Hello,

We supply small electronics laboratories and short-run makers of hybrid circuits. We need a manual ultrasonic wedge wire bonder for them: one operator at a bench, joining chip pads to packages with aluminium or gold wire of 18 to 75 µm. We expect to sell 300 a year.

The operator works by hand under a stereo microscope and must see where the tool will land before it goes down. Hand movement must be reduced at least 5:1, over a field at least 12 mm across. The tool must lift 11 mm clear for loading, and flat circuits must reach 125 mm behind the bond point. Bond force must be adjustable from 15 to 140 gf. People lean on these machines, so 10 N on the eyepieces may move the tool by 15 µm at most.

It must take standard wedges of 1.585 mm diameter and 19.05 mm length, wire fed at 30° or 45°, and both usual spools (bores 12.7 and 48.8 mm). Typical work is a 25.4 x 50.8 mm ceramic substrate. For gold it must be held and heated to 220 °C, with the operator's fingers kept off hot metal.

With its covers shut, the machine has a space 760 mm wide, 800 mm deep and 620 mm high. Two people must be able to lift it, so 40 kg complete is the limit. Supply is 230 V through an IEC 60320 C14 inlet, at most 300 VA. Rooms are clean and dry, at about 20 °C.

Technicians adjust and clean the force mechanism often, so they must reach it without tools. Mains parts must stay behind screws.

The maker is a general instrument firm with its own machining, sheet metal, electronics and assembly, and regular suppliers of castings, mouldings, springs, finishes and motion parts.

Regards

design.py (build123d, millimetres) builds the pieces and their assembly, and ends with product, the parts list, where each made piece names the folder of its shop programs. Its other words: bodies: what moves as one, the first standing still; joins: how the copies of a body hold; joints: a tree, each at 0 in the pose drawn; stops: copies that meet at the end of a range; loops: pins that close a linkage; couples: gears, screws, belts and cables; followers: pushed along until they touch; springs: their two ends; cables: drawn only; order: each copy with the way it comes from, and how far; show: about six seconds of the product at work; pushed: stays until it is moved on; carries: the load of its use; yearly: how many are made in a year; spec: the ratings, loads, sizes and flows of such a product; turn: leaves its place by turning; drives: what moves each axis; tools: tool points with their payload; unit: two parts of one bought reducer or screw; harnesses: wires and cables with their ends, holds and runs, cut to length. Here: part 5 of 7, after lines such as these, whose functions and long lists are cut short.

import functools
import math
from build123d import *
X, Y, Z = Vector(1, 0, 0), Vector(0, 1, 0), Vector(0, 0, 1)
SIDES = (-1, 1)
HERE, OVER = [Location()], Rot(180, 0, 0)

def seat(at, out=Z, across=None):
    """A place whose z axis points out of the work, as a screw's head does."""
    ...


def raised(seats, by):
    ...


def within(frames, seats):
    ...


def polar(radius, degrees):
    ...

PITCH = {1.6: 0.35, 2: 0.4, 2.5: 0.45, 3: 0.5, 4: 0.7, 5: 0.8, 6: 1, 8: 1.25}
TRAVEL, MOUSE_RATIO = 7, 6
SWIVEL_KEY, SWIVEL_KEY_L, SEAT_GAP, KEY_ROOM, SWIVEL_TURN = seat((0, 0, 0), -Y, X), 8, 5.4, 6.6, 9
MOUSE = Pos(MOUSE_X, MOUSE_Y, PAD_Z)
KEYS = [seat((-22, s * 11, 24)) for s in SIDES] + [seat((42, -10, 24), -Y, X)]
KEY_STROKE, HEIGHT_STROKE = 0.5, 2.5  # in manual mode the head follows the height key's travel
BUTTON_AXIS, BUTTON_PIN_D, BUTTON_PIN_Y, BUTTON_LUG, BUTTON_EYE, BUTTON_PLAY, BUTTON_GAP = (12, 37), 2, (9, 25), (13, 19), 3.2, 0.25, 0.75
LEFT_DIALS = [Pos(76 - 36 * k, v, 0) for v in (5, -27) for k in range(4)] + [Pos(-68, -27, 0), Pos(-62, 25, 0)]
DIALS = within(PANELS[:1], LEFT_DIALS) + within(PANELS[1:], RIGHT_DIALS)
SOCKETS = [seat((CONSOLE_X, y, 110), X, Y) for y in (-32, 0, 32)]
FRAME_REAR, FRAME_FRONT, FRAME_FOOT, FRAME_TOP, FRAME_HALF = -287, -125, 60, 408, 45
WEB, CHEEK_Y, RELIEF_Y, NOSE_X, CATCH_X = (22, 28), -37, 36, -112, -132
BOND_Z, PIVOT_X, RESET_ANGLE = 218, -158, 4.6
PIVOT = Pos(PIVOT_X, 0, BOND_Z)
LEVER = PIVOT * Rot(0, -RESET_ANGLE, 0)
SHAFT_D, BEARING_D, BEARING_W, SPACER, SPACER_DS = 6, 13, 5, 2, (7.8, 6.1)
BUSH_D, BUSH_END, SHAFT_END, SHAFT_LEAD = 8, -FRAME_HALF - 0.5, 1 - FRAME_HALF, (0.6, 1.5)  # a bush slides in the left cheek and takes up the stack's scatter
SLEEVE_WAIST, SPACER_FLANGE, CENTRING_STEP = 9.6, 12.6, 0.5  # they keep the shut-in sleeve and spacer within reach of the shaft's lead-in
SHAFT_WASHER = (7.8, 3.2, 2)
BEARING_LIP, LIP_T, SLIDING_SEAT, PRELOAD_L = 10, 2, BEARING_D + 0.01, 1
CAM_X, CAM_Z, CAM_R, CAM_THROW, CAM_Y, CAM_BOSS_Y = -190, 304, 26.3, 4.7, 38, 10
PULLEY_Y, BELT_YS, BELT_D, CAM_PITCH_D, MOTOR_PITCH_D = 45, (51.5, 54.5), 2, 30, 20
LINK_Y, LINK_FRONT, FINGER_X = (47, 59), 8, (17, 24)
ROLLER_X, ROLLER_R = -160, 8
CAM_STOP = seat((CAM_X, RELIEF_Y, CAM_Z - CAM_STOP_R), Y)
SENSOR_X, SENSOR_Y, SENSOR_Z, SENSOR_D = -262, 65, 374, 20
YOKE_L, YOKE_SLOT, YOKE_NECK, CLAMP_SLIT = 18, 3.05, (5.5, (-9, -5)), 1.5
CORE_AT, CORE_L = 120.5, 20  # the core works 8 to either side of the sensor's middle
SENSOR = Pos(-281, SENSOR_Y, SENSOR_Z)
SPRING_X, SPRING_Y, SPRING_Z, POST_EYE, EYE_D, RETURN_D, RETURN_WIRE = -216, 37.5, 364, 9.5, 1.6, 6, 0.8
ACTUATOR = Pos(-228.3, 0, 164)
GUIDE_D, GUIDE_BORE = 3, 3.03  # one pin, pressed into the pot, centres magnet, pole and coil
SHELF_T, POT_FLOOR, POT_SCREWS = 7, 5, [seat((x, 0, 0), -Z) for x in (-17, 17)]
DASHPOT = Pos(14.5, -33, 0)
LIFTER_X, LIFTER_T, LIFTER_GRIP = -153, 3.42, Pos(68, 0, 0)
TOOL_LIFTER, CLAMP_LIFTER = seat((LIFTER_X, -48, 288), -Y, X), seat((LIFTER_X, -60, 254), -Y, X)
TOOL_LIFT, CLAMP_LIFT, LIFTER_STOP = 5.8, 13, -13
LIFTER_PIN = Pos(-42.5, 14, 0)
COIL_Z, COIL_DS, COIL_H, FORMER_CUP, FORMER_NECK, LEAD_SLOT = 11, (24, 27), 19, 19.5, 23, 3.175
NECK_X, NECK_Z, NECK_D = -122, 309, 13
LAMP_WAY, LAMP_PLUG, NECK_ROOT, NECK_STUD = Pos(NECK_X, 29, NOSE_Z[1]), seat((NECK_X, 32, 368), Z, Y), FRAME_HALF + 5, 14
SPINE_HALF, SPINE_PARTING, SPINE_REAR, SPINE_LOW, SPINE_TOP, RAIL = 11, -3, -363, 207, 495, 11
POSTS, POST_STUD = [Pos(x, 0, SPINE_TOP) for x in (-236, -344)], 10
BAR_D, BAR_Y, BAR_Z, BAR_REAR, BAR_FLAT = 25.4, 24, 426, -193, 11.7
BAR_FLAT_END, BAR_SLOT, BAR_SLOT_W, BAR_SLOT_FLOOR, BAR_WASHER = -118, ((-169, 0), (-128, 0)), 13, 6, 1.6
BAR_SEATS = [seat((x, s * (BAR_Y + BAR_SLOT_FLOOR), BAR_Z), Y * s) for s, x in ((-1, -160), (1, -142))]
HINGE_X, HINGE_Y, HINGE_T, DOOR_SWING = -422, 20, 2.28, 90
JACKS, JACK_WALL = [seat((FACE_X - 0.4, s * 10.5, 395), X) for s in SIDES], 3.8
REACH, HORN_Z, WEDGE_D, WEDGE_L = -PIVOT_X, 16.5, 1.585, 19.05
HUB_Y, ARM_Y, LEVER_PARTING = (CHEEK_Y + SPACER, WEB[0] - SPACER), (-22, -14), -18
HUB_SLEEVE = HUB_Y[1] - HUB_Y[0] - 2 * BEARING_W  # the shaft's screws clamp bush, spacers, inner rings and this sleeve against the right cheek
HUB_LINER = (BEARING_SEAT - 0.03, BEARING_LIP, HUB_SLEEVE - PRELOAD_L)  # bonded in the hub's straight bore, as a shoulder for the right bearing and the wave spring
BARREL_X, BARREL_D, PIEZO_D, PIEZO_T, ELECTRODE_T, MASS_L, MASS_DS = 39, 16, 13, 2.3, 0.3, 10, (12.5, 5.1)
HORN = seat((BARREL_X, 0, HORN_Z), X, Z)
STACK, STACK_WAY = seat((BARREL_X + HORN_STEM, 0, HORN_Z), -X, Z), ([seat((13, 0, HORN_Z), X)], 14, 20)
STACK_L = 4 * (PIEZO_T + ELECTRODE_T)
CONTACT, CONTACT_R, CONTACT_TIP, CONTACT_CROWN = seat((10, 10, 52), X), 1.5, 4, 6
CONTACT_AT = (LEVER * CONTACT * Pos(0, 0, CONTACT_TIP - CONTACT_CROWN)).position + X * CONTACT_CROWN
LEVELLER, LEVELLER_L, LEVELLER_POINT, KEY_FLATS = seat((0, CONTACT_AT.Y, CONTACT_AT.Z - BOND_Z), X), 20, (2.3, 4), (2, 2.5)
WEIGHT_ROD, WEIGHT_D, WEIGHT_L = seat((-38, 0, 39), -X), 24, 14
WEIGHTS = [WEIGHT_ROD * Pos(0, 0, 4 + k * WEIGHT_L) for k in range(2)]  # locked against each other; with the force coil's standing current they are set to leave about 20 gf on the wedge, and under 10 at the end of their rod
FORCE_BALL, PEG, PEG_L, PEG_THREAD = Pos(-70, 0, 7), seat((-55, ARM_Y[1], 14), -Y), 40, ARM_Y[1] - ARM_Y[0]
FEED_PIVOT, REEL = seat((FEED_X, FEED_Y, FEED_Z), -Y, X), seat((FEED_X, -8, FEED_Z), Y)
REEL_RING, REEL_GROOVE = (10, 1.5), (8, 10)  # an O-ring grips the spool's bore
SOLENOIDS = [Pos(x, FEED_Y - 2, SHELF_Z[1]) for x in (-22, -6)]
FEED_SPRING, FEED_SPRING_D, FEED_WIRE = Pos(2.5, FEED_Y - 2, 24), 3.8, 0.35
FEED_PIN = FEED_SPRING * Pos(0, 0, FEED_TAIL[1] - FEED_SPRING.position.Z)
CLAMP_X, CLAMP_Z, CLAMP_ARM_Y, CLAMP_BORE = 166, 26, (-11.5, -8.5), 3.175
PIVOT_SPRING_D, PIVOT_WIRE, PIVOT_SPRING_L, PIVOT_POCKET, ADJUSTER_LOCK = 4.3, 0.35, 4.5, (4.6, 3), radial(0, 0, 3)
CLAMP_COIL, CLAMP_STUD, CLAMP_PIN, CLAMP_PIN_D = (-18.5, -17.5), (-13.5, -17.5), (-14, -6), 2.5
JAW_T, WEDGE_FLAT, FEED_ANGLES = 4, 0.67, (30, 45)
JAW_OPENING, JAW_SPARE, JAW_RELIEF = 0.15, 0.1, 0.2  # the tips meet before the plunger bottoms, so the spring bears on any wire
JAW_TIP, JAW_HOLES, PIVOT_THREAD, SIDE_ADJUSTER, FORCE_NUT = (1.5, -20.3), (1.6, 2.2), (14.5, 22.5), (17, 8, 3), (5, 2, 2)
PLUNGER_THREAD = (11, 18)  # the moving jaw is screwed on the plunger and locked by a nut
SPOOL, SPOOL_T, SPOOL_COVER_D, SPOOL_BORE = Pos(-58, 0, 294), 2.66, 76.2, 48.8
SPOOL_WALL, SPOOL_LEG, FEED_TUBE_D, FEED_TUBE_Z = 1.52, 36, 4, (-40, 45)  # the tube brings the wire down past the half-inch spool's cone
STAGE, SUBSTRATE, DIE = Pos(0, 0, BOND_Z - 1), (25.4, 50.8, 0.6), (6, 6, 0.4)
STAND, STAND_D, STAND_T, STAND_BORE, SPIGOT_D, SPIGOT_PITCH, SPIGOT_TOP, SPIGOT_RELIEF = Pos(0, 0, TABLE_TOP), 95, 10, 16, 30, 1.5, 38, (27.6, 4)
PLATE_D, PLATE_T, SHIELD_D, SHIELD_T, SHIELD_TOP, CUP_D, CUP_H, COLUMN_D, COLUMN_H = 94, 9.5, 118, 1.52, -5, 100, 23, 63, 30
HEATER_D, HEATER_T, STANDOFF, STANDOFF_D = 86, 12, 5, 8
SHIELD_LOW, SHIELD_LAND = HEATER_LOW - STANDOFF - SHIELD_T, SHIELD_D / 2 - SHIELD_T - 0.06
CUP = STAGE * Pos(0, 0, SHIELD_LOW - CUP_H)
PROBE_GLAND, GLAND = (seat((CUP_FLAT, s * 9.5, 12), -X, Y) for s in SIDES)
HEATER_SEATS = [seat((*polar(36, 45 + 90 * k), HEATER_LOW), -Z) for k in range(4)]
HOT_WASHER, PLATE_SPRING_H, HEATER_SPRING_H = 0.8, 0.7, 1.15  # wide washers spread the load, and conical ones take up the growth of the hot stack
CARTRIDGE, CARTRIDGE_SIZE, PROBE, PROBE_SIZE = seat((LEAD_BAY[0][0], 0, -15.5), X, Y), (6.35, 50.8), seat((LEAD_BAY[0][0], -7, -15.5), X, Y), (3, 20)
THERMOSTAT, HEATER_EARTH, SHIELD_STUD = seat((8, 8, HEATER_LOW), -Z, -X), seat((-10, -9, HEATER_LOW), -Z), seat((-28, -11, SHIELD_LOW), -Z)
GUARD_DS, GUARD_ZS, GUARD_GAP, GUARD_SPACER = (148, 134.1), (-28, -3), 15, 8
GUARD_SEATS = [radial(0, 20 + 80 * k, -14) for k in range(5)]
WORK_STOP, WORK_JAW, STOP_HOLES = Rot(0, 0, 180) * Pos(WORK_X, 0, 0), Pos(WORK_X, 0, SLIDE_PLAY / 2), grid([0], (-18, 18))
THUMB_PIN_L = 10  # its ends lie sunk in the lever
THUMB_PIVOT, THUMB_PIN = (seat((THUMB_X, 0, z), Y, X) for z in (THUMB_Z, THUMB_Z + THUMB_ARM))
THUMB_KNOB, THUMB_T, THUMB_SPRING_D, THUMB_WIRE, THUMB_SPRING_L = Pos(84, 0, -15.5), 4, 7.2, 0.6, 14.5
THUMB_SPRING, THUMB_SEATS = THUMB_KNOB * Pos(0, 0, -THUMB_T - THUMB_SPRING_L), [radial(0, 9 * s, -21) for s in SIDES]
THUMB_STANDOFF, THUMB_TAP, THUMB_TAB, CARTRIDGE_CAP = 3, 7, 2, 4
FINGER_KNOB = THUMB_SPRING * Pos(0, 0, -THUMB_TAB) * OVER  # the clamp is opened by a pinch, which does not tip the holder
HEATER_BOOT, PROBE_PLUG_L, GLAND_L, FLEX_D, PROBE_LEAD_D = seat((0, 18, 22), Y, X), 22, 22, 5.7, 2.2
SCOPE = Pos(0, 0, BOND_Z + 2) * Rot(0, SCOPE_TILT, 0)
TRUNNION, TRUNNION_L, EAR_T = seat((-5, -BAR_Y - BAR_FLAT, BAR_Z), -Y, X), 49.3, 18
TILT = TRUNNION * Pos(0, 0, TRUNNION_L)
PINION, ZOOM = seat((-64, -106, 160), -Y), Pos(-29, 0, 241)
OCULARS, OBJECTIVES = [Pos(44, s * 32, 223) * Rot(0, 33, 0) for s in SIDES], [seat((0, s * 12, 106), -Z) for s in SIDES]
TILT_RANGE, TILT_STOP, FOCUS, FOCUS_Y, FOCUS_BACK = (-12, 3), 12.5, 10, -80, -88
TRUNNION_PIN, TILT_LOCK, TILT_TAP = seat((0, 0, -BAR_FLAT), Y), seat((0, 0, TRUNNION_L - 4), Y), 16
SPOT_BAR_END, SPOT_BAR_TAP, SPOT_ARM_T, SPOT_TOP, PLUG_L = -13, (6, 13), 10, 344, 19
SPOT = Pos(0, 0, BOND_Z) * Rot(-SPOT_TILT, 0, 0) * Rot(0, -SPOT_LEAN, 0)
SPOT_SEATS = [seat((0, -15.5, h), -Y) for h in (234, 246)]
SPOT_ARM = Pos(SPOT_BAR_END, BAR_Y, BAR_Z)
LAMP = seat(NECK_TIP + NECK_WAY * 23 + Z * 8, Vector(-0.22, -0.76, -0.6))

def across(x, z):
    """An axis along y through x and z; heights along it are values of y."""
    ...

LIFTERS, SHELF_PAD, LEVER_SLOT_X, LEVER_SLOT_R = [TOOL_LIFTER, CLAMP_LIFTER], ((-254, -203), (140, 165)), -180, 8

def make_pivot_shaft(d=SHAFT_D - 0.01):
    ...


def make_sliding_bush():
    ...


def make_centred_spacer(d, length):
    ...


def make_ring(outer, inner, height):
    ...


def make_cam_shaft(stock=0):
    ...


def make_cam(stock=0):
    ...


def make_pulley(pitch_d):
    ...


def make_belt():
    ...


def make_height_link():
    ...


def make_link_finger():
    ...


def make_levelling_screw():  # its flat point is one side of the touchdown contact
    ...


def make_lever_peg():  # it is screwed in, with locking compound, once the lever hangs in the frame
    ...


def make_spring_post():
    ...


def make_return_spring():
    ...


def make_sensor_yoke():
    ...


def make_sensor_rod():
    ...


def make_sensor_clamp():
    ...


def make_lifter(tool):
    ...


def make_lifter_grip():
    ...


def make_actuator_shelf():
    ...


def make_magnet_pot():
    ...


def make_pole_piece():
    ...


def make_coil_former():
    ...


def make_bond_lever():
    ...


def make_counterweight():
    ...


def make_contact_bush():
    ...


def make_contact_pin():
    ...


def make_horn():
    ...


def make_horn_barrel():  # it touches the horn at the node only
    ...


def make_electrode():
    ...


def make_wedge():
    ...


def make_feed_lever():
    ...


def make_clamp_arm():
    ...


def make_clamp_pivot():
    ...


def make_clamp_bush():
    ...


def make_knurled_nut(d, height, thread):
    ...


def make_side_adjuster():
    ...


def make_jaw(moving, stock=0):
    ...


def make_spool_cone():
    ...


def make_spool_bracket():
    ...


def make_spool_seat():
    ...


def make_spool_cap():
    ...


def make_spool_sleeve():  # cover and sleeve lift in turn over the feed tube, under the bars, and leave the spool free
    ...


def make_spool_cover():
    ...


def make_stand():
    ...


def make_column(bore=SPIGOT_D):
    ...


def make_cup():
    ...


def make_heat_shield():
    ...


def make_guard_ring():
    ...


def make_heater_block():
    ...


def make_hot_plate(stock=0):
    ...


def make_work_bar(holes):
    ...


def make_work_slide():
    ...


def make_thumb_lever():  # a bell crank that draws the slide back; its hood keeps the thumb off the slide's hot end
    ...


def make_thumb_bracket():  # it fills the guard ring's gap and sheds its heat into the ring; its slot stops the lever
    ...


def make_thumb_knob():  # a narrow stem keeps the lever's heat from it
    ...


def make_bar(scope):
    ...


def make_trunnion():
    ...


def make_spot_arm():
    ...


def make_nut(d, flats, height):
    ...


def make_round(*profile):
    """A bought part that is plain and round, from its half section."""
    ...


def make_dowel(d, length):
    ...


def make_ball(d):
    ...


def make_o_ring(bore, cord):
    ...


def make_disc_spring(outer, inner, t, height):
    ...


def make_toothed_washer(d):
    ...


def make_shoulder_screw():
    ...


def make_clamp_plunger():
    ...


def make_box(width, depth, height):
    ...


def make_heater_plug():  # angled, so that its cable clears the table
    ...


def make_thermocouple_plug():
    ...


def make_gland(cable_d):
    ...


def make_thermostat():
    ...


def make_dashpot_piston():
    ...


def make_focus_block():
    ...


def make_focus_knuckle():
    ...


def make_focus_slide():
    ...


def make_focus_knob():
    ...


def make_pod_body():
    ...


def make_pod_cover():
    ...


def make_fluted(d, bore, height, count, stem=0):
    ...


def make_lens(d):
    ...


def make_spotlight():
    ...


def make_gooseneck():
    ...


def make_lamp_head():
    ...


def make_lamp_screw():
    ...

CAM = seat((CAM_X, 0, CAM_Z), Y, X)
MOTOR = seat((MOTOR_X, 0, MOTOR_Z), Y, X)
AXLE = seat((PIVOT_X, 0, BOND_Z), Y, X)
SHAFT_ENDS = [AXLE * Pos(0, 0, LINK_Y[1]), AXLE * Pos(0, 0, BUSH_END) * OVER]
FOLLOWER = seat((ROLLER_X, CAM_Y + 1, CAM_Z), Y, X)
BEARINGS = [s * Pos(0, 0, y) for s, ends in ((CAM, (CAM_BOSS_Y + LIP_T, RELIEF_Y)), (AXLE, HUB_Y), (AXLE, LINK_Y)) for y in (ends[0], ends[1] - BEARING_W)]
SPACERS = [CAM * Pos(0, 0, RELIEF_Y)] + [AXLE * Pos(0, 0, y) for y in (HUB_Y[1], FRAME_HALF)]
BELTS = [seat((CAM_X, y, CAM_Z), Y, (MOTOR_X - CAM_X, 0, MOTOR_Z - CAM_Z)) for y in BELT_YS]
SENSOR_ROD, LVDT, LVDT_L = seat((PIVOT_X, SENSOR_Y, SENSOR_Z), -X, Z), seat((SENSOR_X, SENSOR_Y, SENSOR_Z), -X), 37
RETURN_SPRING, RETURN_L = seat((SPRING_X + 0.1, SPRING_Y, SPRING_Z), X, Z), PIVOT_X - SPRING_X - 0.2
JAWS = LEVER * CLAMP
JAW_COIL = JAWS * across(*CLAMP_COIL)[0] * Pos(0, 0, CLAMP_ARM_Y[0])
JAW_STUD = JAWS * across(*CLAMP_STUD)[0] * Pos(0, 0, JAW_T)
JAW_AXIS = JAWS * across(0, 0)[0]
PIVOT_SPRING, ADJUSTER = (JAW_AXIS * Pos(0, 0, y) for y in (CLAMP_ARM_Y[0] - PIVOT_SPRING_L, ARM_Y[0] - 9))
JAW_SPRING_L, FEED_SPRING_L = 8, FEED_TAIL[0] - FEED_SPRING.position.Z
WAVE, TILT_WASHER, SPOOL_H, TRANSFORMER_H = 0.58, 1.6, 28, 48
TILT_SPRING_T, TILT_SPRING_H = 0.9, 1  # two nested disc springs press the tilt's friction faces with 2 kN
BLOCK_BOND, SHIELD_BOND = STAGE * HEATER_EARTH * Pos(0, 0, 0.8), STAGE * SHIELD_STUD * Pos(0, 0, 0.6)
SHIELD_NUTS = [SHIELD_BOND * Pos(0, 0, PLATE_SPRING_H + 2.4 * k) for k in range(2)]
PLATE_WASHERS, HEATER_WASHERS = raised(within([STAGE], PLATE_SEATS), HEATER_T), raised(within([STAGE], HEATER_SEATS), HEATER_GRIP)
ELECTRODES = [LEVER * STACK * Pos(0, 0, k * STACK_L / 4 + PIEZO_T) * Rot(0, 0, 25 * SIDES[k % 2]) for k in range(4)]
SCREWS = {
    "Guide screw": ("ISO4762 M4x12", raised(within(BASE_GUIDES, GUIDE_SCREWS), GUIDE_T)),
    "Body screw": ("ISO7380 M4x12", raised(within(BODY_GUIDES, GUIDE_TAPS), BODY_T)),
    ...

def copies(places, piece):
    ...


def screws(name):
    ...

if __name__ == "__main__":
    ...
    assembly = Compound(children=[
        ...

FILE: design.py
        MOTOR * Pos(0, 0, PULLEY_Y) * make_pulley(MOTOR_PITCH_D),  # Motor pulley-1
        CAM * Pos(0, 0, PULLEY_Y) * make_pulley(CAM_PITCH_D),  # Cam pulley-1
        *copies(BELTS, make_belt()),  # Belt
        CAM * Pos(0, 0, CAM_Y) * make_cam(),  # Height cam-1
        CAM_STOP * Pos(0, 0, -8) * make_dowel(4, 16),  # Cam stop-1
        BEARINGS[0] * make_cam_shaft(),  # Cam shaft-1
        AXLE * Pos(0, 0, SHAFT_END) * make_pivot_shaft(),  # Pivot shaft-1
        AXLE * make_sliding_bush(),  # Sliding bush-1
        *copies(BEARINGS, make_ring(BEARING_D, 8.25, BEARING_W)),  # Bearing outer ring
        *copies(BEARINGS, make_ring(8.2, SHAFT_D, BEARING_W)),  # Bearing inner ring
        *copies(SPACERS, make_ring(*SPACER_DS, SPACER)),  # Spacer
        BEARINGS[2] * Pos(0, 0, BEARING_W) * make_centred_spacer(SLEEVE_WAIST, HUB_SLEEVE),  # Hub sleeve-1
        BEARINGS[4] * Pos(0, 0, BEARING_W) * make_centred_spacer(SPACER_FLANGE, SPACER),  # Link spacer-1
        BEARINGS[2] * Pos(0, 0, BEARING_W + PRELOAD_L) * make_ring(*HUB_LINER),  # Hub liner-1
        BEARINGS[2] * Pos(0, 0, BEARING_W) * make_ring(12.8, 10.2, PRELOAD_L),  # Preload spring-1
        PIVOT * make_height_link(),  # Height link-1
        PIVOT * make_link_finger(),  # Link finger-1
        seat(CONTACT_AT, X) * make_levelling_screw(),  # Levelling screw-1
        seat((PIVOT_X + FINGER_X[1], CONTACT_AT.Y, CONTACT_AT.Z), X) * make_nut(3, 5.5, 2.4),  # Levelling nut-1
        FOLLOWER * make_ring(2 * ROLLER_R, 8.55, 5),  # Follower outer ring-1
        FOLLOWER * make_ring(8.5, 5, 5),  # Follower inner ring-1
        *copies(SHAFT_ENDS, make_ring(*SHAFT_WASHER)),  # Shaft washer
        seat((PIVOT_X, 51, SENSOR_Z), Y) * make_dowel(3, 20),  # Link pin-1
        *copies([seat((SPRING_X, WEB[1], SPRING_Z), Y, Z), seat((PIVOT_X, LINK_Y[0], SPRING_Z), -Y, Z)], make_spring_post()),  # Spring post
        RETURN_SPRING * make_return_spring(),  # Return spring-1
        SENSOR * make_sensor_clamp(),  # Sensor clamp-1
        LVDT * make_round((2.05, 0), (12, 0), (12, 4), (10, 4), (10, LVDT_L), (2.05, LVDT_L)),  # LVDT-1
        LVDT * Pos(0, 0, LVDT_L) * make_ring(10, 4, 18),  # LVDT guide-1
        LVDT * Pos(0, 0, LVDT_L) * make_round((0, 8), (2, 8), (2, 36), (3.5, 36), (3.5, 38, 0.5), (0, 38)),  # LVDT stop-1
        LVDT * Pos(0, 0, LVDT_L + 18) * make_nut(4, 7, 2.2),  # LVDT stop nut-1
        SENSOR_ROD * make_sensor_rod(),  # Sensor rod-1
        SENSOR_ROD * make_sensor_yoke(),  # Sensor yoke-1
        SENSOR_ROD * Pos(0, 0, YOKE_L) * make_nut(3, 5.5, 1.5),  # Yoke nut-1
        SENSOR_ROD * Pos(0, 0, CORE_AT) * make_ring(4, 2, CORE_L),  # LVDT core-1
        TOOL_LIFTER * make_lifter(True),  # Tool lifter-1
        CLAMP_LIFTER * make_lifter(False),  # Clamp lifter-1
        *copies(within(raised(LIFTERS, LIFTER_T), [LIFTER_GRIP]), make_lifter_grip()),  # Lifter grip
        *copies(LIFTERS, make_shoulder_screw()),  # Lifter pivot
        *copies(raised(LIFTERS, LIFTER_T), make_ring(10, 5.3, WAVE)),  # Lifter wave washer
        *copies(within(LIFTERS, [Pos(0, LIFTER_STOP, -6)]), make_dowel(3, 10)),  # Lifter stop
        CLAMP_LIFTER * LIFTER_PIN * Pos(0, 0, LIFTER_T - 40) * make_dowel(3, 40),  # Lifter pin-1
        ACTUATOR * make_actuator_shelf(),  # Actuator shelf-1
        ACTUATOR * make_magnet_pot(),  # Magnet pot-1
        ACTUATOR * Pos(0, 0, POT_FLOOR) * make_ring(20, 3.2, 10),  # Force magnet-1
        ACTUATOR * Pos(0, 0, 15) * make_pole_piece(),  # Pole piece-1
        ACTUATOR * make_dowel(GUIDE_D, 50),  # Coil guide-1
        ACTUATOR * Pos(0, 0, COIL_Z) * make_coil_former(),  # Coil former-1
        ACTUATOR * Pos(0, 0, COIL_Z) * make_ring(*COIL_DS[::-1], COIL_H),  # Force coil-1
        ACTUATOR * DASHPOT * make_round((0, -6), (2.5, -6), (2.5, 0), (8, 0), (8, 36), (6.5, 36), (6.5, 4), (0, 4)),  # Dashpot-1
        ACTUATOR * DASHPOT * make_dashpot_piston(),  # Dashpot piston-1
        LEVER * make_bond_lever(),  # Bond lever-1
        LEVER * PEG * make_lever_peg(),  # Lever peg-1
        LEVER * FORCE_BALL * make_ball(4),  # Force ball-1
        LEVER * WEIGHT_ROD * make_nut(5, 8, 2.7),  # Rod nut-1
        *copies(within([LEVER], WEIGHTS), make_counterweight()),  # Counterweight
        LEVER * CONTACT * make_contact_bush(),  # Contact bush-1
        LEVER * CONTACT * make_contact_pin(),  # Contact pin-1
        LEVER * HORN * make_horn(),  # Horn-1
        LEVER * HORN * make_horn_barrel(),  # Horn barrel-1
        *copies([LEVER * STACK * Pos(0, 0, k * STACK_L / 4) for k in range(4)], make_ring(PIEZO_D, 6, PIEZO_T)),  # Piezo ring
        *copies(ELECTRODES, make_electrode()),  # Electrode
        LEVER * STACK * make_ring(5.95, 5.05, STACK_L),  # Stack sleeve-1
        LEVER * STACK * Pos(0, 0, STACK_L) * make_ring(*MASS_DS, MASS_L),  # Rear mass-1
        LEVER * Pos(REACH, 0, 0) * make_wedge(),  # Wedge-1
        LEVER * REEL * make_spool_cone(),  # Spool cone-1
        LEVER * REEL * Pos(0, 0, sum(REEL_GROOVE) / 2) * make_o_ring(*REEL_RING),  # Spool ring-1
        LEVER * REEL * Pos(0, 0, 20) * make_ring(9, 4.3, 0.5),  # Drag washer-1
        *copies([LEVER * REEL * Pos(0, 0, 20 + WAVE + 2 * k) for k in range(2)], make_nut(4, 7, 2)),  # Drag nut
        LEVER * FEED_PIVOT * make_feed_lever(),  # Feed lever-1
        LEVER * FEED_PIN * OVER * make_ring(2, 1.2, 10),  # Feed pin-1
        LEVER * FEED_PIVOT * make_shoulder_screw(),  # Feed pivot-1
        LEVER * FEED_SPRING * make_ring(FEED_SPRING_D, FEED_SPRING_D - 2 * FEED_WIRE, FEED_SPRING_L),  # Feed spring-1
        *copies(within([LEVER], SOLENOIDS), make_round((1.53, -6), (4, -6), (4, 0), (6.5, 0), (6.5, 21), (0, 21), (0, 12), (1.53, 12))),  # Feed solenoid
        *copies(within([LEVER], SOLENOIDS), make_round((0, -13), (1.5, -13, 1.4), (1.5, 12), (0, 12))),  # Feed plunger
        JAW_AXIS * Pos(0, 0, ARM_Y[1]) * make_clamp_bush(),  # Clamp bush-1
        JAW_AXIS * Pos(0, 0, CLAMP_ARM_Y[1]) * OVER * make_clamp_pivot(),  # Clamp pivot-1
        PIVOT_SPRING * make_ring(PIVOT_SPRING_D, PIVOT_SPRING_D - 2 * PIVOT_WIRE, PIVOT_SPRING_L),  # Pivot spring-1
        ADJUSTER * make_side_adjuster(),  # Side adjuster-1
        JAWS * make_clamp_arm(),  # Clamp arm-1
        JAWS * across(*CLAMP_PIN)[0] * Pos(0, 0, CLAMP_ARM_Y[1] - 20) * make_dowel(CLAMP_PIN_D, 20),  # Clamp pin-1
        JAWS * make_jaw(False),  # Fixed jaw-1
        JAWS * make_jaw(True),  # Moving jaw-1
        JAW_COIL * make_round((0, -29), (1.5, -29), (1.5, -30), (3.5, -30), (3.5, 0), (1.5, 0), (1.5, 8), (0.83, 8), (0.83, -10 - JAW_SPARE), (0, -10 - JAW_SPARE)),  # Clamp solenoid-1
        JAW_COIL * make_clamp_plunger(),  # Clamp plunger-1
        JAW_COIL * Pos(0, 0, JAW_T - CLAMP_ARM_Y[0]) * make_nut(JAW_HOLES[0], 3.2, 1.3),  # Plunger nut-1
        JAW_STUD * make_ring(3, 2.4, JAW_SPRING_L),  # Jaw spring-1
        *copies([JAW_STUD * Pos(0, 0, JAW_SPRING_L + 2 * k) for k in range(2)], make_knurled_nut(*FORCE_NUT)),  # Force nut
        SPOOL * make_spool_bracket(),  # Spool bracket-1
        SPOOL * make_spool_seat(),  # Spool seat-1
        SPOOL * Pos(0, 0, 5) * make_round((24.4, 0), (28.5, 0), (28.5, 1), (25.4, 1), (25.4, 27), (28.5, 27), (28.5, SPOOL_H), (24.4, SPOOL_H)),  # Wire spool-1
        SPOOL * Pos(0, 0, 5 + SPOOL_H) * make_spool_cap(),  # Spool cap-1
        SPOOL * Pos(0, 0, FEED_TUBE_Z[0]) * make_ring(FEED_TUBE_D, 2, FEED_TUBE_Z[1] - FEED_TUBE_Z[0]),  # Feed tube-1
        SPOOL * make_spool_sleeve(),  # Spool sleeve-1
        SPOOL * make_spool_cover(),  # Spool cover-1
        Pos(0, -BAR_Y, BAR_Z) * make_bar(True),  # Microscope bar-1
        Pos(0, BAR_Y, BAR_Z) * make_bar(False),  # Spotlight bar-1
        *copies(BAR_SEATS, make_ring(12, 6.4, BAR_WASHER)),  # Bar washer
        TRUNNION * make_trunnion(),  # Trunnion-1
        TRUNNION * TRUNNION_PIN * Pos(0, 0, -12) * make_dowel(4, 24),  # Trunnion pin-1
        TILT * Pos(0, -TILT_STOP, -6.5) * make_dowel(3, 10),  # Tilt stop-1
        TILT * Pos(0, 0, EAR_T) * make_ring(16, 8.4, TILT_WASHER),  # Tilt washer-1

        *copies([TILT * Pos(0, 0, EAR_T + TILT_WASHER + k * TILT_SPRING_T) for k in range(2)], make_disc_spring(16, 8.2, TILT_SPRING_T, TILT_SPRING_H)),  # Tilt spring
        SCOPE * make_focus_block(),  # Focus block-1
        SCOPE * make_focus_knuckle(),  # Focus knuckle-1
        SCOPE * make_focus_slide(),  # Focus slide-1
        SCOPE * PINION * make_focus_knob(),  # Focus knob-1
        SCOPE * PINION * make_round((0, 18), (19.5, 18), (19.5, 19), (0, 19.6)),  # Focus knob cap-1
        SCOPE * make_pod_body(),  # Microscope body-1
        SCOPE * make_pod_cover(),  # Microscope head-1
        SCOPE * ZOOM * make_fluted(34, 8, 13, 24, stem=10),  # Zoom knob-1
        SCOPE * OCULARS[0] * Pos(0, 0, 36) * make_fluted(31, 25, 16, 18),  # Dioptre ring-1
        *copies(raised(within([SCOPE], OCULARS), 56), make_round((0, 0), (13, 0), (13, 23, 1), (9, 23), (9, 20), (0, 20))),  # Eyepiece
        *copies(raised(within([SCOPE], OCULARS), 76), make_lens(18)),  # Eye lens
        *copies(within([SCOPE], OBJECTIVES), make_lens(20)),  # Objective lens
        SPOT_ARM * make_spot_arm(),  # Spot arm-1
        SPOT * make_spotlight(),  # Spotlight-1
        SPOT * Pos(0, 0, 92) * OVER * make_lens(14),  # Spotlight lens-1
        JACKS[1] * make_round((0, -3), (1.25, -3), (1.25, 5), (5, 5), (5, 13), (2.5, 15), (2.5, PLUG_L), (0, PLUG_L)),  # Spotlight plug-1
        Pos(NECK_X, NECK_ROOT, NECK_Z) * make_gooseneck(),  # Gooseneck-1
        seat((NECK_X, FRAME_HALF, NECK_Z), Y, X) * make_nut(8, 13, 4),  # Gooseneck nut-1
        LAMP * make_lamp_head(),  # Lamp head-1
        LAMP * Pos(0, 0, -26) * OVER * make_lamp_screw(),  # Lamp screw-1
        LAMP * Pos(0, 0, 23) * make_round((0, 0), (7, 0), (17.5, 20), (17.5, 23), (0, 23)),  # Lamp bulb-1
        STAND * make_stand(),  # Workholder foot-1
        CUP * make_column(),  # Workholder column-1
        CUP * make_cup(),  # Workholder cup-1
        CUP * GLAND * make_gland(FLEX_D),  # Cable gland-1
        CUP * PROBE_GLAND * make_gland(PROBE_LEAD_D),  # Probe gland-1
        STAGE * make_heat_shield(),  # Heat shield-1
        STAGE * SHIELD_STUD * Pos(0, 0, -SHIELD_T) * make_round((0, 0), (1.5, 0), (1.5, 10), (0, 10)),  # Shield stud-1
        STAGE * SHIELD_STUD * make_toothed_washer(3),  # Shield washer-1
        SHIELD_BOND * make_disc_spring(7, 3.2, 0.6, PLATE_SPRING_H),  # Shield spring washer-1
        *copies(within([STAGE], within(raised(GUARD_SEATS, SHIELD_LAND), [OVER])) + SHIELD_NUTS, make_nut(3, 5.5, 2.4)),  # Shield nut
        *copies(within([STAGE], raised(GUARD_SEATS, SHIELD_D / 2)), make_ring(5, 3.2, GUARD_SPACER)),  # Guard spacer
        STAGE * make_guard_ring(),  # Guard ring-1
        *copies(within([STAGE], HEATER_SEATS), make_ring(STANDOFF_D, 4.3, STANDOFF)),  # Heater standoff
        STAGE * make_heater_block(),  # Heater block-1
        *copies([*HEATER_WASHERS, BLOCK_BOND], make_ring(9, 4.3, HOT_WASHER)),  # Heater washer
        *copies(raised([*HEATER_WASHERS, BLOCK_BOND], HOT_WASHER), make_disc_spring(9, 4.3, 1, HEATER_SPRING_H)),  # Heater spring washer
        *copies(PLATE_WASHERS, make_ring(9, 3.2, HOT_WASHER)),  # Hot plate washer
        *copies(raised(PLATE_WASHERS, HOT_WASHER), make_disc_spring(7, 3.2, 0.6, PLATE_SPRING_H)),  # Hot plate spring washer
        STAGE * CARTRIDGE * Pos(0, 0, 1 - CARTRIDGE_SIZE[1]) * make_dowel(*CARTRIDGE_SIZE),  # Cartridge heater-1
        STAGE * CARTRIDGE * Pos(0, 0, 1) * make_dowel(CARTRIDGE_SIZE[0], CARTRIDGE_CAP),  # Cartridge cap-1
        STAGE * PROBE * Pos(0, 0, 1 - PROBE_SIZE[1]) * make_dowel(*PROBE_SIZE),  # Thermocouple-1
        STAGE * THERMOSTAT * make_thermostat(),  # Limit thermostat-1
        STAGE * make_hot_plate(),  # Hot plate-1
        STAGE * WORK_STOP * make_work_bar(STOP_HOLES),  # Work stop-1
        STAGE * WORK_JAW * make_work_bar(HERE),  # Work jaw-1
        STAGE * make_work_slide(),  # Work slide-1
        *copies(within([STAGE], raised(THUMB_SEATS, SHIELD_D / 2)), make_ring(6, 3.2, THUMB_STANDOFF)),  # Thumb standoff
        STAGE * make_thumb_bracket(),  # Thumb bracket-1
        STAGE * make_thumb_lever(),  # Thumb lever-1
        *copies(within([STAGE], [THUMB_KNOB, FINGER_KNOB]), make_thumb_knob()),  # Thumb knob
        STAGE * THUMB_PIVOT * Pos(0, 0, -12) * make_dowel(3, 24),  # Thumb pivot-1
        STAGE * THUMB_PIN * Pos(0, 0, -THUMB_PIN_L / 2) * make_dowel(3, THUMB_PIN_L),  # Thumb pin-1
        STAGE * THUMB_SPRING * make_ring(THUMB_SPRING_D, THUMB_SPRING_D - 2 * THUMB_WIRE, THUMB_SPRING_L),  # Thumb spring-1
        STAGE * make_box(*SUBSTRATE),  # Substrate-1
        STAGE * Pos(0, 0, SUBSTRATE[2]) * make_box(*DIE),  # Die-1
        SOCKETS[0] * make_thermocouple_plug(),  # Thermocouple plug-1
        SOCKETS[1] * make_heater_plug(),  # Heater plug-1
        *screws("Guide screw"),  # Guide screw
        *screws("Body screw"),  # Body screw
        *screws("Roller screw"),  # Roller screw
        *screws("Spring guide screw"),  # Spring guide screw
        *screws("Bridge screw"),  # Bridge screw
        *screws("Pedestal screw"),  # Pedestal screw
        *screws("Table screw"),  # Table screw
        *screws("Deck screw"),  # Deck screw
        *screws("Console screw"),  # Console screw
        *screws("Rear cover screw"),  # Rear cover screw
        *screws("Mains plate screw"),  # Mains plate screw
        *screws("Board screw"),  # Board screw
        *screws("Driver screw"),  # Driver screw
        *screws("Terminal screw"),  # Terminal screw
        *screws("Transformer bolt"),  # Transformer bolt
        *screws("Earth screw"),  # Earth screw
        *screws("Head earth screw"),  # Head earth screw
        *screws("Frame bolt"),  # Frame bolt
        *screws("Rear frame top screw"),  # Rear frame top screw
        *screws("Rear frame screw"),  # Rear frame screw
        *screws("Hinge plate screw"),  # Hinge plate screw
        *screws("Bracket screw"),  # Bracket screw
        *screws("Front cover screw"),  # Front cover screw
        *screws("Motor screw"),  # Motor screw
        *screws("Cam screw"),  # Cam screw
        *screws("Pulley set screw"),  # Pulley set screw
        *screws("Follower screw"),  # Follower screw
        *screws("Finger screw"),  # Finger screw
        *screws("Shaft screw"),  # Shaft screw
        *screws("Sensor clamp screw"),  # Sensor clamp screw
        *screws("Shelf screw"),  # Shelf screw
        *screws("Pot screw"),  # Pot screw
        *screws("Horn clamp screw"),  # Horn clamp screw
        *screws("Preload screw"),  # Preload screw
        *screws("Wedge screw"),  # Wedge screw
        *screws("Weight rod"),  # Weight rod
        *screws("Spool spindle"),  # Spool spindle
        *screws("Adjuster lock screw"),  # Adjuster lock screw
        *screws("Jaw stud"),  # Jaw stud
        *screws("Spool bracket screw"),  # Spool bracket screw
        *screws("Spool seat screw"),  # Spool seat screw
        *screws("Bar screw"),  # Bar screw
        *screws("Bar pinch screw"),  # Bar pinch screw
        *screws("Tilt screw"),  # Tilt screw
        *screws("Tilt lock screw"),  # Tilt lock screw
        *screws("Spot arm screw"),  # Spot arm screw
        *screws("Spotlight screw"),  # Spotlight screw
        *screws("Throat guard screw"),  # Throat guard screw
        *screws("Clip screw"),  # Clip screw
        *screws("Door earth screw"),  # Door earth screw
        *screws("Column lock screw"),  # Column lock screw
        *screws("Cup screw"),  # Cup screw
        *screws("Heater screw"),  # Heater screw
        *screws("Hot plate screw"),  # Hot plate screw
        *screws("Heater set screw"),  # Heater set screw
        *screws("Heater earth screw"),  # Heater earth screw
        *screws("Guard ring screw"),  # Guard ring screw
        *screws("Thumb bracket screw"),  # Thumb bracket screw
        *screws("Thumb knob screw"),  # Thumb knob screw
        *screws("Finger knob screw"),  # Finger knob screw
        *screws("Work bar screw"),  # Work bar screw
    ])


# The product
SKIN, CHARCOAL, BLACK, ANODISED, STEEL, ALU, ZINC, PLASTIC = "#d6d3c8 paint", "#3a3b3d paint", "black paint", "black anodised", "stainless steel", "aluminium", "zinc steel", "black plastic"
A356, A6061, A5052, PU, S303, BRASS, GALVANISED = "aluminium A356", "aluminium 6061-T6", "aluminium 5052-H32", "cast polyurethane", "stainless steel 303", "brass C360", "galvanised steel DX51D"
MADE = {
    (A356, "#bdbbb2 paint"): ["Base"],
    (A356, "#4a4d4c paint"): ["Head frame", "Rear frame"],
    (A356, BLACK): ["Bond lever"],
    (PU, SKIN): ["Deck", "Console front", "Rear cover", "Front cover", "Left door", "Right door", "Mouse shell", "Bond button", "Stitch button"],
    (PU, BLACK): ["Height button"],
    (PU, PLASTIC): ["Left throat guard", "Right throat guard", "Slot plug"],
    (A6061, ANODISED): ["Guide block", "Roller arm", "Cross block", "Manipulator body", "Fulcrum bridge", "Pedestal", "Motor pulley", "Cam pulley", "Height link", "Sensor clamp", "Actuator shelf", "Feed lever",
                        "Spool seat", "Spool sleeve", "Side adjuster"],
    ("aluminium 3003-H14", ANODISED): ["Spool cover"],
    (A6061, ALU): ["Hub liner", "Spool cap", "Spot arm", "Workholder foot", "Workholder column", "Heater block"],
    ("aluminium 3003-H14", ALU): ["Heat shield"],
    (A6061, "dark grey anodised"): ["Guard ring"],
    (A6061, SKIN): ["Shelf post"],
    (A6061, "nickel"): ["Link finger"],
    (A5052, CHARCOAL): ["Left panel", "Right panel", "Mains plate"],
    (A5052, BLACK): ["Spool bracket"],
    (A5052, "#c4beac paint"): ["Name plate"],
    ("stainless steel 430", "steel"): ["Table"],
    ("alloy steel 42CrMo4", "blackened steel"): ["Mouse rod"],
    (S303, STEEL): ["Hinge pin", "Cam shaft", "Pivot shaft", "Spacer", "Hub sleeve", "Lever peg", "Spring post", "Sensor rod", "Sensor yoke", "Rear mass", "Clamp pivot", "Clamp arm", "Force nut", "Microscope bar", "Spotlight bar", "Trunnion",
                    "Hot plate", "Work stop", "Work jaw", "Thumb bracket", "Swivel seat", "Sliding bush", "Link spacer", "Shaft washer"],
    ("stainless steel 17-4PH", STEEL): ["Work slide"],
    ("tool steel O1", "blackened steel"): ["Glide disc", "Height cam"],
    ("case-hardening steel 16MnCr5", "blackened steel"): ["Fixed jaw", "Moving jaw"],
    ("free-cutting steel 11SMnPb30", "blackened steel"): ["Magnet pot", "Pole piece", "Lifter grip"],
    ("mild steel S235", "blackened steel"): ["Tool lifter", "Clamp lifter"],
    (GALVANISED, ZINC): ["Hinge plate", "Upper hinge plate", "Catch bracket", "Cover strap"],
    ("titanium grade 5", STEEL): ["Horn", "Horn barrel"],
    (BRASS, "brass"): ["Counterweight", "Contact pin", "Levelling screw", "Clamp bush"],
    ("phosphor bronze", "bronze"): ["Swivel ball", "Keyed ball"],
    ("brass C260", "brass"): ["Electrode"],
    ("acetal (POM)", "grey plastic"): ["Spool cone"],
    ("PEEK", "#b5a58c plastic"): ["Contact bush"],
    (PU, "grey plastic"): ["Mouse sole"],
    ("acetal (POM)", PLASTIC): ["Board rail"],
    ("phenolic laminate", PLASTIC): ["Mouse pad", "Coil former"],
    ("phenolic laminate", "#3c3e40 plastic"): ["Workholder cup", "Thumb lever", "Thumb knob"],
    ("spring steel", STEEL): ["Roller spring", "Return spring", "Feed spring", "Pivot spring", "Jaw spring", "Thumb spring"],
    ("copper winding", "copper"): ["Force coil"],
    ("FR4", "#1f6b35 plastic"): ["Logic board", "Generator board", "Driver board"],
}


def thread(male, d, z0, z1, place=Location(), pitch=None):
    a, b = (list(s.position) for s in raised([place], z0) + raised([place], z1))
    return {"male": male, "d": d, "pitch": pitch or PITCH[d], "from": a, "to": b}


def unit(name, *parts):
    """The parts of one bought unit: piece, finish, material, grams and threads."""
    return {piece: {"bought": name, "finish": finish, "material": material, "grams": grams, **({"threads": threads} if threads else {})} for piece, finish, material, grams, *threads in parts}


def each(piece, count, first=1):
    return [f"{piece}-{k}" for k in range(first, first + count)]


def ones(*names, k=1):
    return [f"{name}-{k}" for name in names]


def put(what, way=None, travel=40, **more):
    what = [what if what[0] == "@" or what[-1].isdigit() else what + "-1"] if isinstance(what, str) else what
    return {"put": what, **({"from": list(way), "travel": travel} if way else {}), **more}


def out(place):
    return Plane(place).z_dir


def drive_in(name, first=1, count=None):
    """The step that drives screws of one kind, all along the first one's axis."""
    standard, seats = SCREWS[name]
    return put(each(name, count or len(seats) - first + 1, first), out(seats[first - 1]), float(standard.rpartition("x")[2]) + 1)


def group(name, *steps):
    return {"group": name, "steps": list(steps)}


def joint(name, kind, on, place, limits=None, moves=None, **more):
    return {"name": name, "type": kind, "on": on, "moves": moves or name, "at": list(place.position), "axis": list(out(place)), **({"range": limits} if limits else {}), **more}


def passing(body, place, along=0):
    return [body, list((place * Pos(0, 0, along)).position), list(out(place))]


def coil(copy, place, length, lower, upper):
    return {"copy": copy, "from": [lower, list(place.position)], "to": [upper, list((place * Pos(0, 0, length)).position)]}


STANDARD = {"Cam stop": "ISO2338 4x16", "Button pin": "ISO2338 2x16", "Button stop": "ISO2338 2x8", "Travel stop": "ISO2338 4x16", "Frame dowel": "ISO2338 5x16", "Link pin": "ISO2338 3x20", "Lifter stop": "ISO2338 3x10", "Tilt stop": "ISO2338 3x10", "Lifter pin": "ISO2338 3x40",
            "Trunnion pin": "ISO2338 4x24", "Coil guide": "ISO2338 3x50", "Clamp pin": "ISO2338 2.5x20", "Yoke nut": "ISO4035 M3", "Gooseneck nut": "ISO4035 M8", "Bar washer": "ISO7089 M6", "Heater washer": "ISO7089 M4",
            "Insert": "INSERT M4x8", "Cover washer": "ISO7089 M4", "Spool ring": "ORING 10x1.5", "Panel stud": "STUD M3x10", "Panel nut": "ISO4032 M3", "Levelling nut": "ISO4032 M3",
            "Earth stud": "STUD M4x12", "Earth nut": "ISO4032 M4", "Hinge nut": "ISO4032 M4", "Clinch nut": "CLINCH M3", "Shield stud": "STUD M3x10", "Shield nut": "ISO4032 M3",
            "Thumb pivot": "ISO2338 3x24", "Thumb pin": "ISO2338 3x10", "Door insert": "INSERT M3x6", "Strap stud": "STUD M3x8", "Strap nut": "ISO4032 M3",
            "Drag nut": "ISO4035 M4", "Plunger nut": "ISO4032 M1.6", "Drag washer": "DIN137 M4",
            "Tilt washer": "ISO7089 M8", "Rod nut": "ISO4035 M5", "Bearing outer ring": "BEARING 686", "Bearing inner ring": "BEARING 686", "Follower outer ring": "BEARING 625", "Follower inner ring": "BEARING 625",
            "Door magnet": "MAGNET 10x3", "Mouse magnet": "MAGNET 6x3", "Force ball": "BALL 4", "Power switch": "SWITCH rocker", "Indicator": "LED 3", **{name: s[0] for name, s in SCREWS.items()}}
pieces = {name: {"folder": name.lower().replace(" ", "_"), "material": material, "finish": finish} for (material, finish), names in MADE.items() for name in names}
pieces |= {name: {"bought": standard} for name, standard in STANDARD.items()}
for washer in ("Hot plate spring washer", "Shield spring washer"):
    pieces |= unit("conical spring washer DIN 6796 M3, stainless, 0.85 high when free", (washer, STEEL, "stainless steel", 0.15))
for pivot in ("Arm pivot", "Lifter pivot", "Feed pivot"):
    pieces |= unit("shoulder screw 5 x 4, M4", (pivot, STEEL, "stainless steel", 2.5, thread(True, 4, 0, -4.5)))
pieces |= {
    **unit("rubber foot 34 x 22 with M6 stud", ("Foot", "black rubber", "rubber", 28, thread(True, 6, 0, -8))),
    **unit("ball transfer unit 15 x 14", ("Ball pad", STEEL, "steel", 14)),
    **unit("vee-groove track roller 4 x 13 x 6", ("Vee roller", STEEL, "steel", 4)),
    **unit("hardened and ground dowel pin ISO 8734 A, 8 x 80, 60 HRC", ("Guide rod", "steel", "bearing steel 100Cr6", 31)),
    **unit("dog-point socket set screw ISO 4028, M3 x 8", ("Swivel key", "blackened steel", "steel", 0.3, thread(True, 3, 0, 1.5 - SWIVEL_KEY_L))),
    **unit("key switch 7 x 7, 24 V 50 mA", ("Key switch", PLASTIC, "PBT", 0.4), ("Key plunger", PLASTIC, "PBT", 0.1)),
    **unit("linear Hall-effect key 7 x 7, stroke 2.5, 5 V, analogue output", ("Height key", PLASTIC, "PBT", 0.6), ("Height key plunger", PLASTIC, "PBT", 0.2)),
    **unit("potentiometer 10k, 300 degrees", ("Potentiometer", STEEL, "steel", 18, thread(True, 10, 0, 5, pitch=0.75)), ("Potentiometer shaft", STEEL, "steel", 5)),
    **unit("panel nut M10x0.75", ("Potentiometer nut", STEEL, "steel", 1, thread(False, 10, 0, 2, pitch=0.75))),
    **unit("collet knob 13 with dial 28", ("Dial knob", PLASTIC, "ABS", 3), ("Dial skirt", ALU, "aluminium", 3), ("Dial cap", "chrome", "aluminium", 0.6)),
    **unit("snap-in paddle switch 12 x 15, 30 V 2 A", ("Paddle switch", PLASTIC, "PA6", 4), ("Paddle", PLASTIC, "PA6", 1)),
    **unit("temperature controller 76 x 34, type K, 24 V 3 W, relay 8 A", ("Temperature controller", PLASTIC, "PC", 140), ("Controller window", "#6b1420 plastic", "PC", 1)),
    **unit("miniature thermocouple panel socket, type K", ("Thermocouple socket", PLASTIC, "PA6", 4)),
    **unit("keyed round panel socket M19 x 1 with flat, 3 poles and earth, 250 V 5 A", ("Workholder socket", PLASTIC, "PA6", 8, thread(True, 19, 0, -8, pitch=1))),
    **unit("panel nut M19x1", ("Socket nut", PLASTIC, "PA6", 0.8, thread(False, 19, 0, 3, pitch=1))),
    **unit("panel jack 9, 24 V 2 A", ("Accessory socket", PLASTIC, "PA6", 2)),
    **unit("panel jack 8, 12 V 2 A", ("Lamp jack", PLASTIC, "PA6", 2)),
    **unit("jack plug 2.5", ("Spotlight plug", PLASTIC, "PA6", 2)),
    **unit("snap-in inlet IEC 60320 C14, 250 V 10 A", ("Mains inlet", PLASTIC, "PA6", 12)),
    **unit("snap-in fuse holder for a D-hole, with fuse 5 x 20, 250 V, T2A for the machine and T1A for the heater", ("Fuse holder", PLASTIC, "PA6", 7)),
    **unit("shrouded terminal block, 4 poles, 450 V 24 A", ("Terminal block", "white plastic", "PA6", 22)),
    **unit("toroidal transformer 2 x 115 V to 2 x 18 V and 12 V tapped at 6 V, 225 VA, with thermal fuse, wrapped in polyester, with its mounting kit",
           ("Transformer", PLASTIC, "PET", 2110), ("Transformer pad", "black rubber", "rubber", 10), ("Transformer washer", ZINC, "steel", 70)),
    **unit("spring pin ISO 8752, 2 x 10", ("Feed pin", STEEL, "steel", 0.15)),
    **unit("adhesive cable clip 9", ("Cable clip", "grey plastic", "PA6", 1)),
    **unit("steel P-clip 3.2, for M3", ("P-clip", ZINC, "steel", 1.2)),
    **unit("steel P-clip 1.8, for M3", ("Coax clip", ZINC, "steel", 1)),
    **unit("silicone cable sleeve 3 x 2.1 x 6", ("Rod sleeve", "black rubber", "silicone rubber", 0.05)),
    **unit("adhesive cable tie mount 19 x 19", ("Tie mount", "white plastic", "PA6", 1)),
    **unit("toothed lock washer DIN 6797 A, M4, stainless", ("Earth washer", STEEL, "stainless steel", 0.2)),
    **unit("toothed lock washer DIN 6797 A, M3, stainless", ("Shield washer", STEEL, "stainless steel", 0.1)),
    **unit("large washer ISO7093 M5", ("Head earth washer", STEEL, "steel", 1.5)),
    **unit("large washer ISO7093 M3", ("Hot plate washer", STEEL, "stainless steel", 0.35)),
    **unit("conical spring washer DIN 6796 M4, stainless, 1.3 high when free", ("Heater spring washer", STEEL, "stainless steel", 0.4)),
    **unit("disc spring DIN 2093 A16, 1.25 high when free", ("Tilt spring", "blackened steel", "spring steel", 1)),
    **unit("bearing preload wave spring 12.8 x 10.2, 2 high when free, 18 N at 1", ("Preload spring", STEEL, "spring steel", 0.1)),
    **unit("three-wave spring washer 10 x 5.3 x 0.25, 1.2 high when free", ("Lifter wave washer", "blackened steel", "spring steel", 0.11)),  # stays short of solid on the thickest lifter sheet
    **unit("NdFeB ring magnet 20 x 3.2 x 10", ("Force magnet", "nickel", "NdFeB", 23)),
    **unit("DC gear motor with tachometer 24 V 10 W, 90 rpm, 0.3 Nm", ("Height motor", BLACK, "steel", 370, *(thread(False, 3, 0, -7, Pos(0, s * 13)) for s in SIDES)), ("Height motor shaft", STEEL, "steel", 8)),
    **unit("endless round polyurethane belt 2 x 200", ("Belt", "#c9b84a plastic", "rubber PU", 0.8)),  # stretched to 218 on its pulleys
    **unit("LVDT position sensor 20 x 37, stroke 16", ("LVDT", STEEL, "steel", 55), ("LVDT guide", PLASTIC, "POM", 2), ("LVDT stop", STEEL, "steel", 3), ("LVDT stop nut", STEEL, "steel", 0.5),
           ("LVDT core", STEEL, "steel", 2, thread(False, 2, 0, 6))),
    **unit("air dashpot 13 x 20, glass and graphite", ("Dashpot", PLASTIC, "glass", 9, thread(True, 5, 0, -6)), ("Dashpot piston", STEEL, "graphite", 4)),
    **unit("piezoceramic ring 13 x 6 x 2.3", ("Piezo ring", "#8f8a78 plastic", "ceramic", 1.8)),
    **unit("PTFE sleeving 6 x 5", ("Stack sleeve", "white plastic", "PTFE", 0.2)),
    **unit("bonding wedge 1/16 x 3/4 inch, 30 degree feed", ("Wedge", "steel", "tungsten carbide", 0.5)),
    **unit("proportional tubular push solenoid 13 x 21, 12 V 3 W, stroke 3.2", ("Feed solenoid", ZINC, "steel", 15, thread(True, 8, 0, -6, pitch=0.75)), ("Feed plunger", STEEL, "steel", 1.4)),
    **unit("tubular push solenoid 7 x 30, 12 V 60 ohm, class H winding, stroke 0.25, rod end M1.6", ("Clamp solenoid", STEEL, "steel", 7, thread(True, 3, 2, 8)), ("Clamp plunger", STEEL, "steel", 0.4, thread(True, JAW_HOLES[0], *PLUNGER_THREAD))),
    **unit("two-inch spool of 25 micron bonding wire", ("Wire spool", "brass", "aluminium", 12)),
    **unit("glass tube 4 x 2 x 85, fire polished", ("Feed tube", "clear", "glass", 1.9)),
    **unit("microscope focus arm with rack and pinion", ("Focus block", "#303233 paint", "aluminium", 320), ("Focus knuckle", "#77787a paint", "aluminium", 60), ("Focus slide", BLACK, "aluminium", 190),
           ("Focus knob", PLASTIC, "ABS", 40), ("Focus knob cap", ALU, "aluminium", 4)),
    **unit("stereo zoom microscope 7x to 30x", ("Microscope body", BLACK, "aluminium", 800), ("Microscope head", "white paint", "aluminium", 600), ("Zoom knob", PLASTIC, "ABS", 15),
           ("Dioptre ring", "chrome", "aluminium", 12), ("Eyepiece", BLACK, "aluminium", 50), ("Eye lens", "clear", "glass", 1), ("Objective lens", "clear", "glass", 1)),
    **unit("target spotlight 6 V 5 W", ("Spotlight", BLACK, "aluminium", 330, *(thread(False, 3, 0, -7, s) for s in SPOT_SEATS)), ("Spotlight lens", "clear", "glass", 0.6)),
    **unit("gooseneck lamp 12 V 20 W", ("Gooseneck", PLASTIC, "steel", 190, thread(True, 8, 0, -NECK_STUD, across(0, 0)[0])), ("Lamp head", SKIN, "steel", 120), ("Lamp bulb", "clear", "glass", 20),
           ("Lamp screw", "chrome", "steel", 1.5)),
    **unit("cartridge heater 6.35 x 50.8, 230 V 150 W, with ceramic end cap", ("Cartridge heater", STEEL, "stainless steel", 9), ("Cartridge cap", "white plastic", "ceramic", 0.3)),
    **unit("thermocouple probe 3 x 20, type K, insulated junction", ("Thermocouple", STEEL, "stainless steel", 1.2)),
    **unit("ceramic limit thermostat with M4 stud, opens at 280 C, 250 V 10 A", ("Limit thermostat", "white plastic", "ceramic", 8, thread(True, 4, 0, -6))),
    **unit("steatite spacer 8 x 4.3 x 5", ("Heater standoff", "white plastic", "ceramic", 0.5)),
    **unit("steatite spacer 6 x 3.2 x 3", ("Thumb standoff", "white plastic", "ceramic", 0.2)),
    **unit("cable gland M12 x 1.5 for 3.5 to 7, PVDF with FKM seal, to 150 C", ("Cable gland", "white plastic", "PVDF", 6, thread(True, 12, 0, -8, pitch=1.5))),
    **unit("cable gland M12 x 1.5 for 2 to 5, PVDF with FKM seal, to 150 C", ("Probe gland", "white plastic", "PVDF", 6, thread(True, 12, 0, -8, pitch=1.5))),
    **unit("spacer sleeve 5 x 3.2 x 8", ("Guard spacer", STEEL, "stainless steel", 0.7)),
    **unit("keyed angled round plug 19, 3 poles and leading earth, 250 V 5 A", ("Heater plug", PLASTIC, "PA6", 12)),
    **unit("miniature thermocouple plug, type K, moulded on", ("Thermocouple plug", PLASTIC, "PA6", 3)),
    **unit("alumina substrate 1 x 2 inch", ("Substrate", "white plastic", "ceramic", 3)),
    **unit("silicon die 6 x 6", ("Die", "blackened steel", "silicon", 0.03)),
}
pieces["Power switch"]["finish"] = "#c0281e plastic"
for name in ("Panel stud", "Earth stud"):  # their flush heads are painted with the panel; the threads stay bare
    pieces[name]["finish"] = CHARCOAL
for name, d, length, grams in (("Column lock screw", 5, 16, 1.7), ("Tilt lock screw", 4, 12, 0.8), ("Adjuster lock screw", 2, 6, 0.1)):  # a soft tip spares the thread that it locks
    pieces |= unit(f"brass-tipped socket set screw M{d} x {length}", (name, "blackened steel", "steel", grams, thread(True, d, 0, -length)))
for name in ("Substrate", "Die"):
    pieces[name]["prop"] = True
for name in ("Tilt screw", "Table screw", "Bar screw", "Bar pinch screw", "Spotlight screw", "Spot arm screw", "Sensor clamp screw", "Head earth screw", "Shaft screw", "Front cover screw", "Spool spindle", "Jaw stud",
             "Hinge plate screw", "Clip screw", "Follower screw", "Spool bracket screw", "Heater screw", "Hot plate screw", "Heater earth screw", "Thumb bracket screw", "Thumb knob screw", "Finger knob screw",
             "Work bar screw"):
    pieces[name]["finish"] = STEEL
for name, planned in {"Shelf post": [thread(True, 6, -2, -POST_STUD)], "Rear frame": [thread(False, 6, 0, -RAIL, s) for s in POSTS],
                      "Clamp pivot": [thread(True, 3, *PIVOT_THREAD)], "Side adjuster": [thread(False, 3, 0, 8)],
                      "Workholder foot": [thread(True, SPIGOT_D, STAND_T + SPIGOT_RELIEF[1], SPIGOT_TOP, pitch=SPIGOT_PITCH)], "Workholder column": [thread(False, SPIGOT_D, -COLUMN_H, 0, pitch=SPIGOT_PITCH)],
                      "Bond lever": [thread(False, 4, 0, -17, FEED_PIVOT), thread(False, 5, 0, -8, WEIGHT_ROD), thread(False, 3, 0, PEG_THREAD, PEG)], "Lever peg": [thread(True, 3, 0, PEG_THREAD)],
                      "Link finger": [thread(False, 3, *FINGER_X, LEVELLER)], "Levelling screw": [thread(True, 3, LEVELLER_POINT[1], LEVELLER_L)],
                      "Counterweight": [thread(False, 5, 0, WEIGHT_L)], "Sensor yoke": [thread(False, 3, YOKE_L, YOKE_L - 8)],
                      "Sensor rod": [thread(True, 3, YOKE_L - 6, YOKE_L + 8), thread(True, 2, CORE_AT + 1.3, CORE_AT + 5)]}.items():
    pieces[name]["threads"] = planned

BUTTONS = ("Bond button", "Stitch button", "Height button")
KEY_PARTS = [ones("Key plunger", "Key switch", k=k) for k in (1, 2)] + [ones("Height key plunger", "Height key")]
BUTTON_SWING = math.degrees(KEY_STROKE / (BUTTON_AXIS[0] - KEYS[0].position.X))
DOORS = ("Left door", "Right door")
DIAL_COUNT, LEFT_COUNT = len(DIALS), len(LEFT_DIALS)
MOUSE_TRAVEL, MOUSE_YAW, ROD_TILT = TRAVEL * MOUSE_RATIO, 8, 32.5
ELBOW = MOUSE * seat((MOUSE_TRAVEL / polar(1, MOUSE_YAW)[1], 0, 0), X)
HEAD_SWING, ON_DIE, ON_SUBSTRATE, WORK_OPENING = 5.8, 98.6, 102.1, 2.9
WIRE = LEVER * Pos(REACH, 0, 0) * Rot(0, 90 + FEED_ANGLES[0], 0)
TUBE_END = (SPOOL * Pos(0, 0, FEED_TUBE_Z[0])).position
TUBE_MOUTH = seat(TUBE_END, (WIRE * Pos(0, 0, -40)).position - TUBE_END)
TOOL_MOUTH = LEVER * seat((REACH, 0, HORN_Z - 1.8), -Z)
DOOR_AXES = [seat((HINGE_X, s * HINGE_Y, SPINE_LOW), Z * s) for s in SIDES]
POD = ones("Microscope body", "Microscope head", "Dioptre ring") + each("Eyepiece", 2) + each("Eye lens", 2) + each("Objective lens", 2)
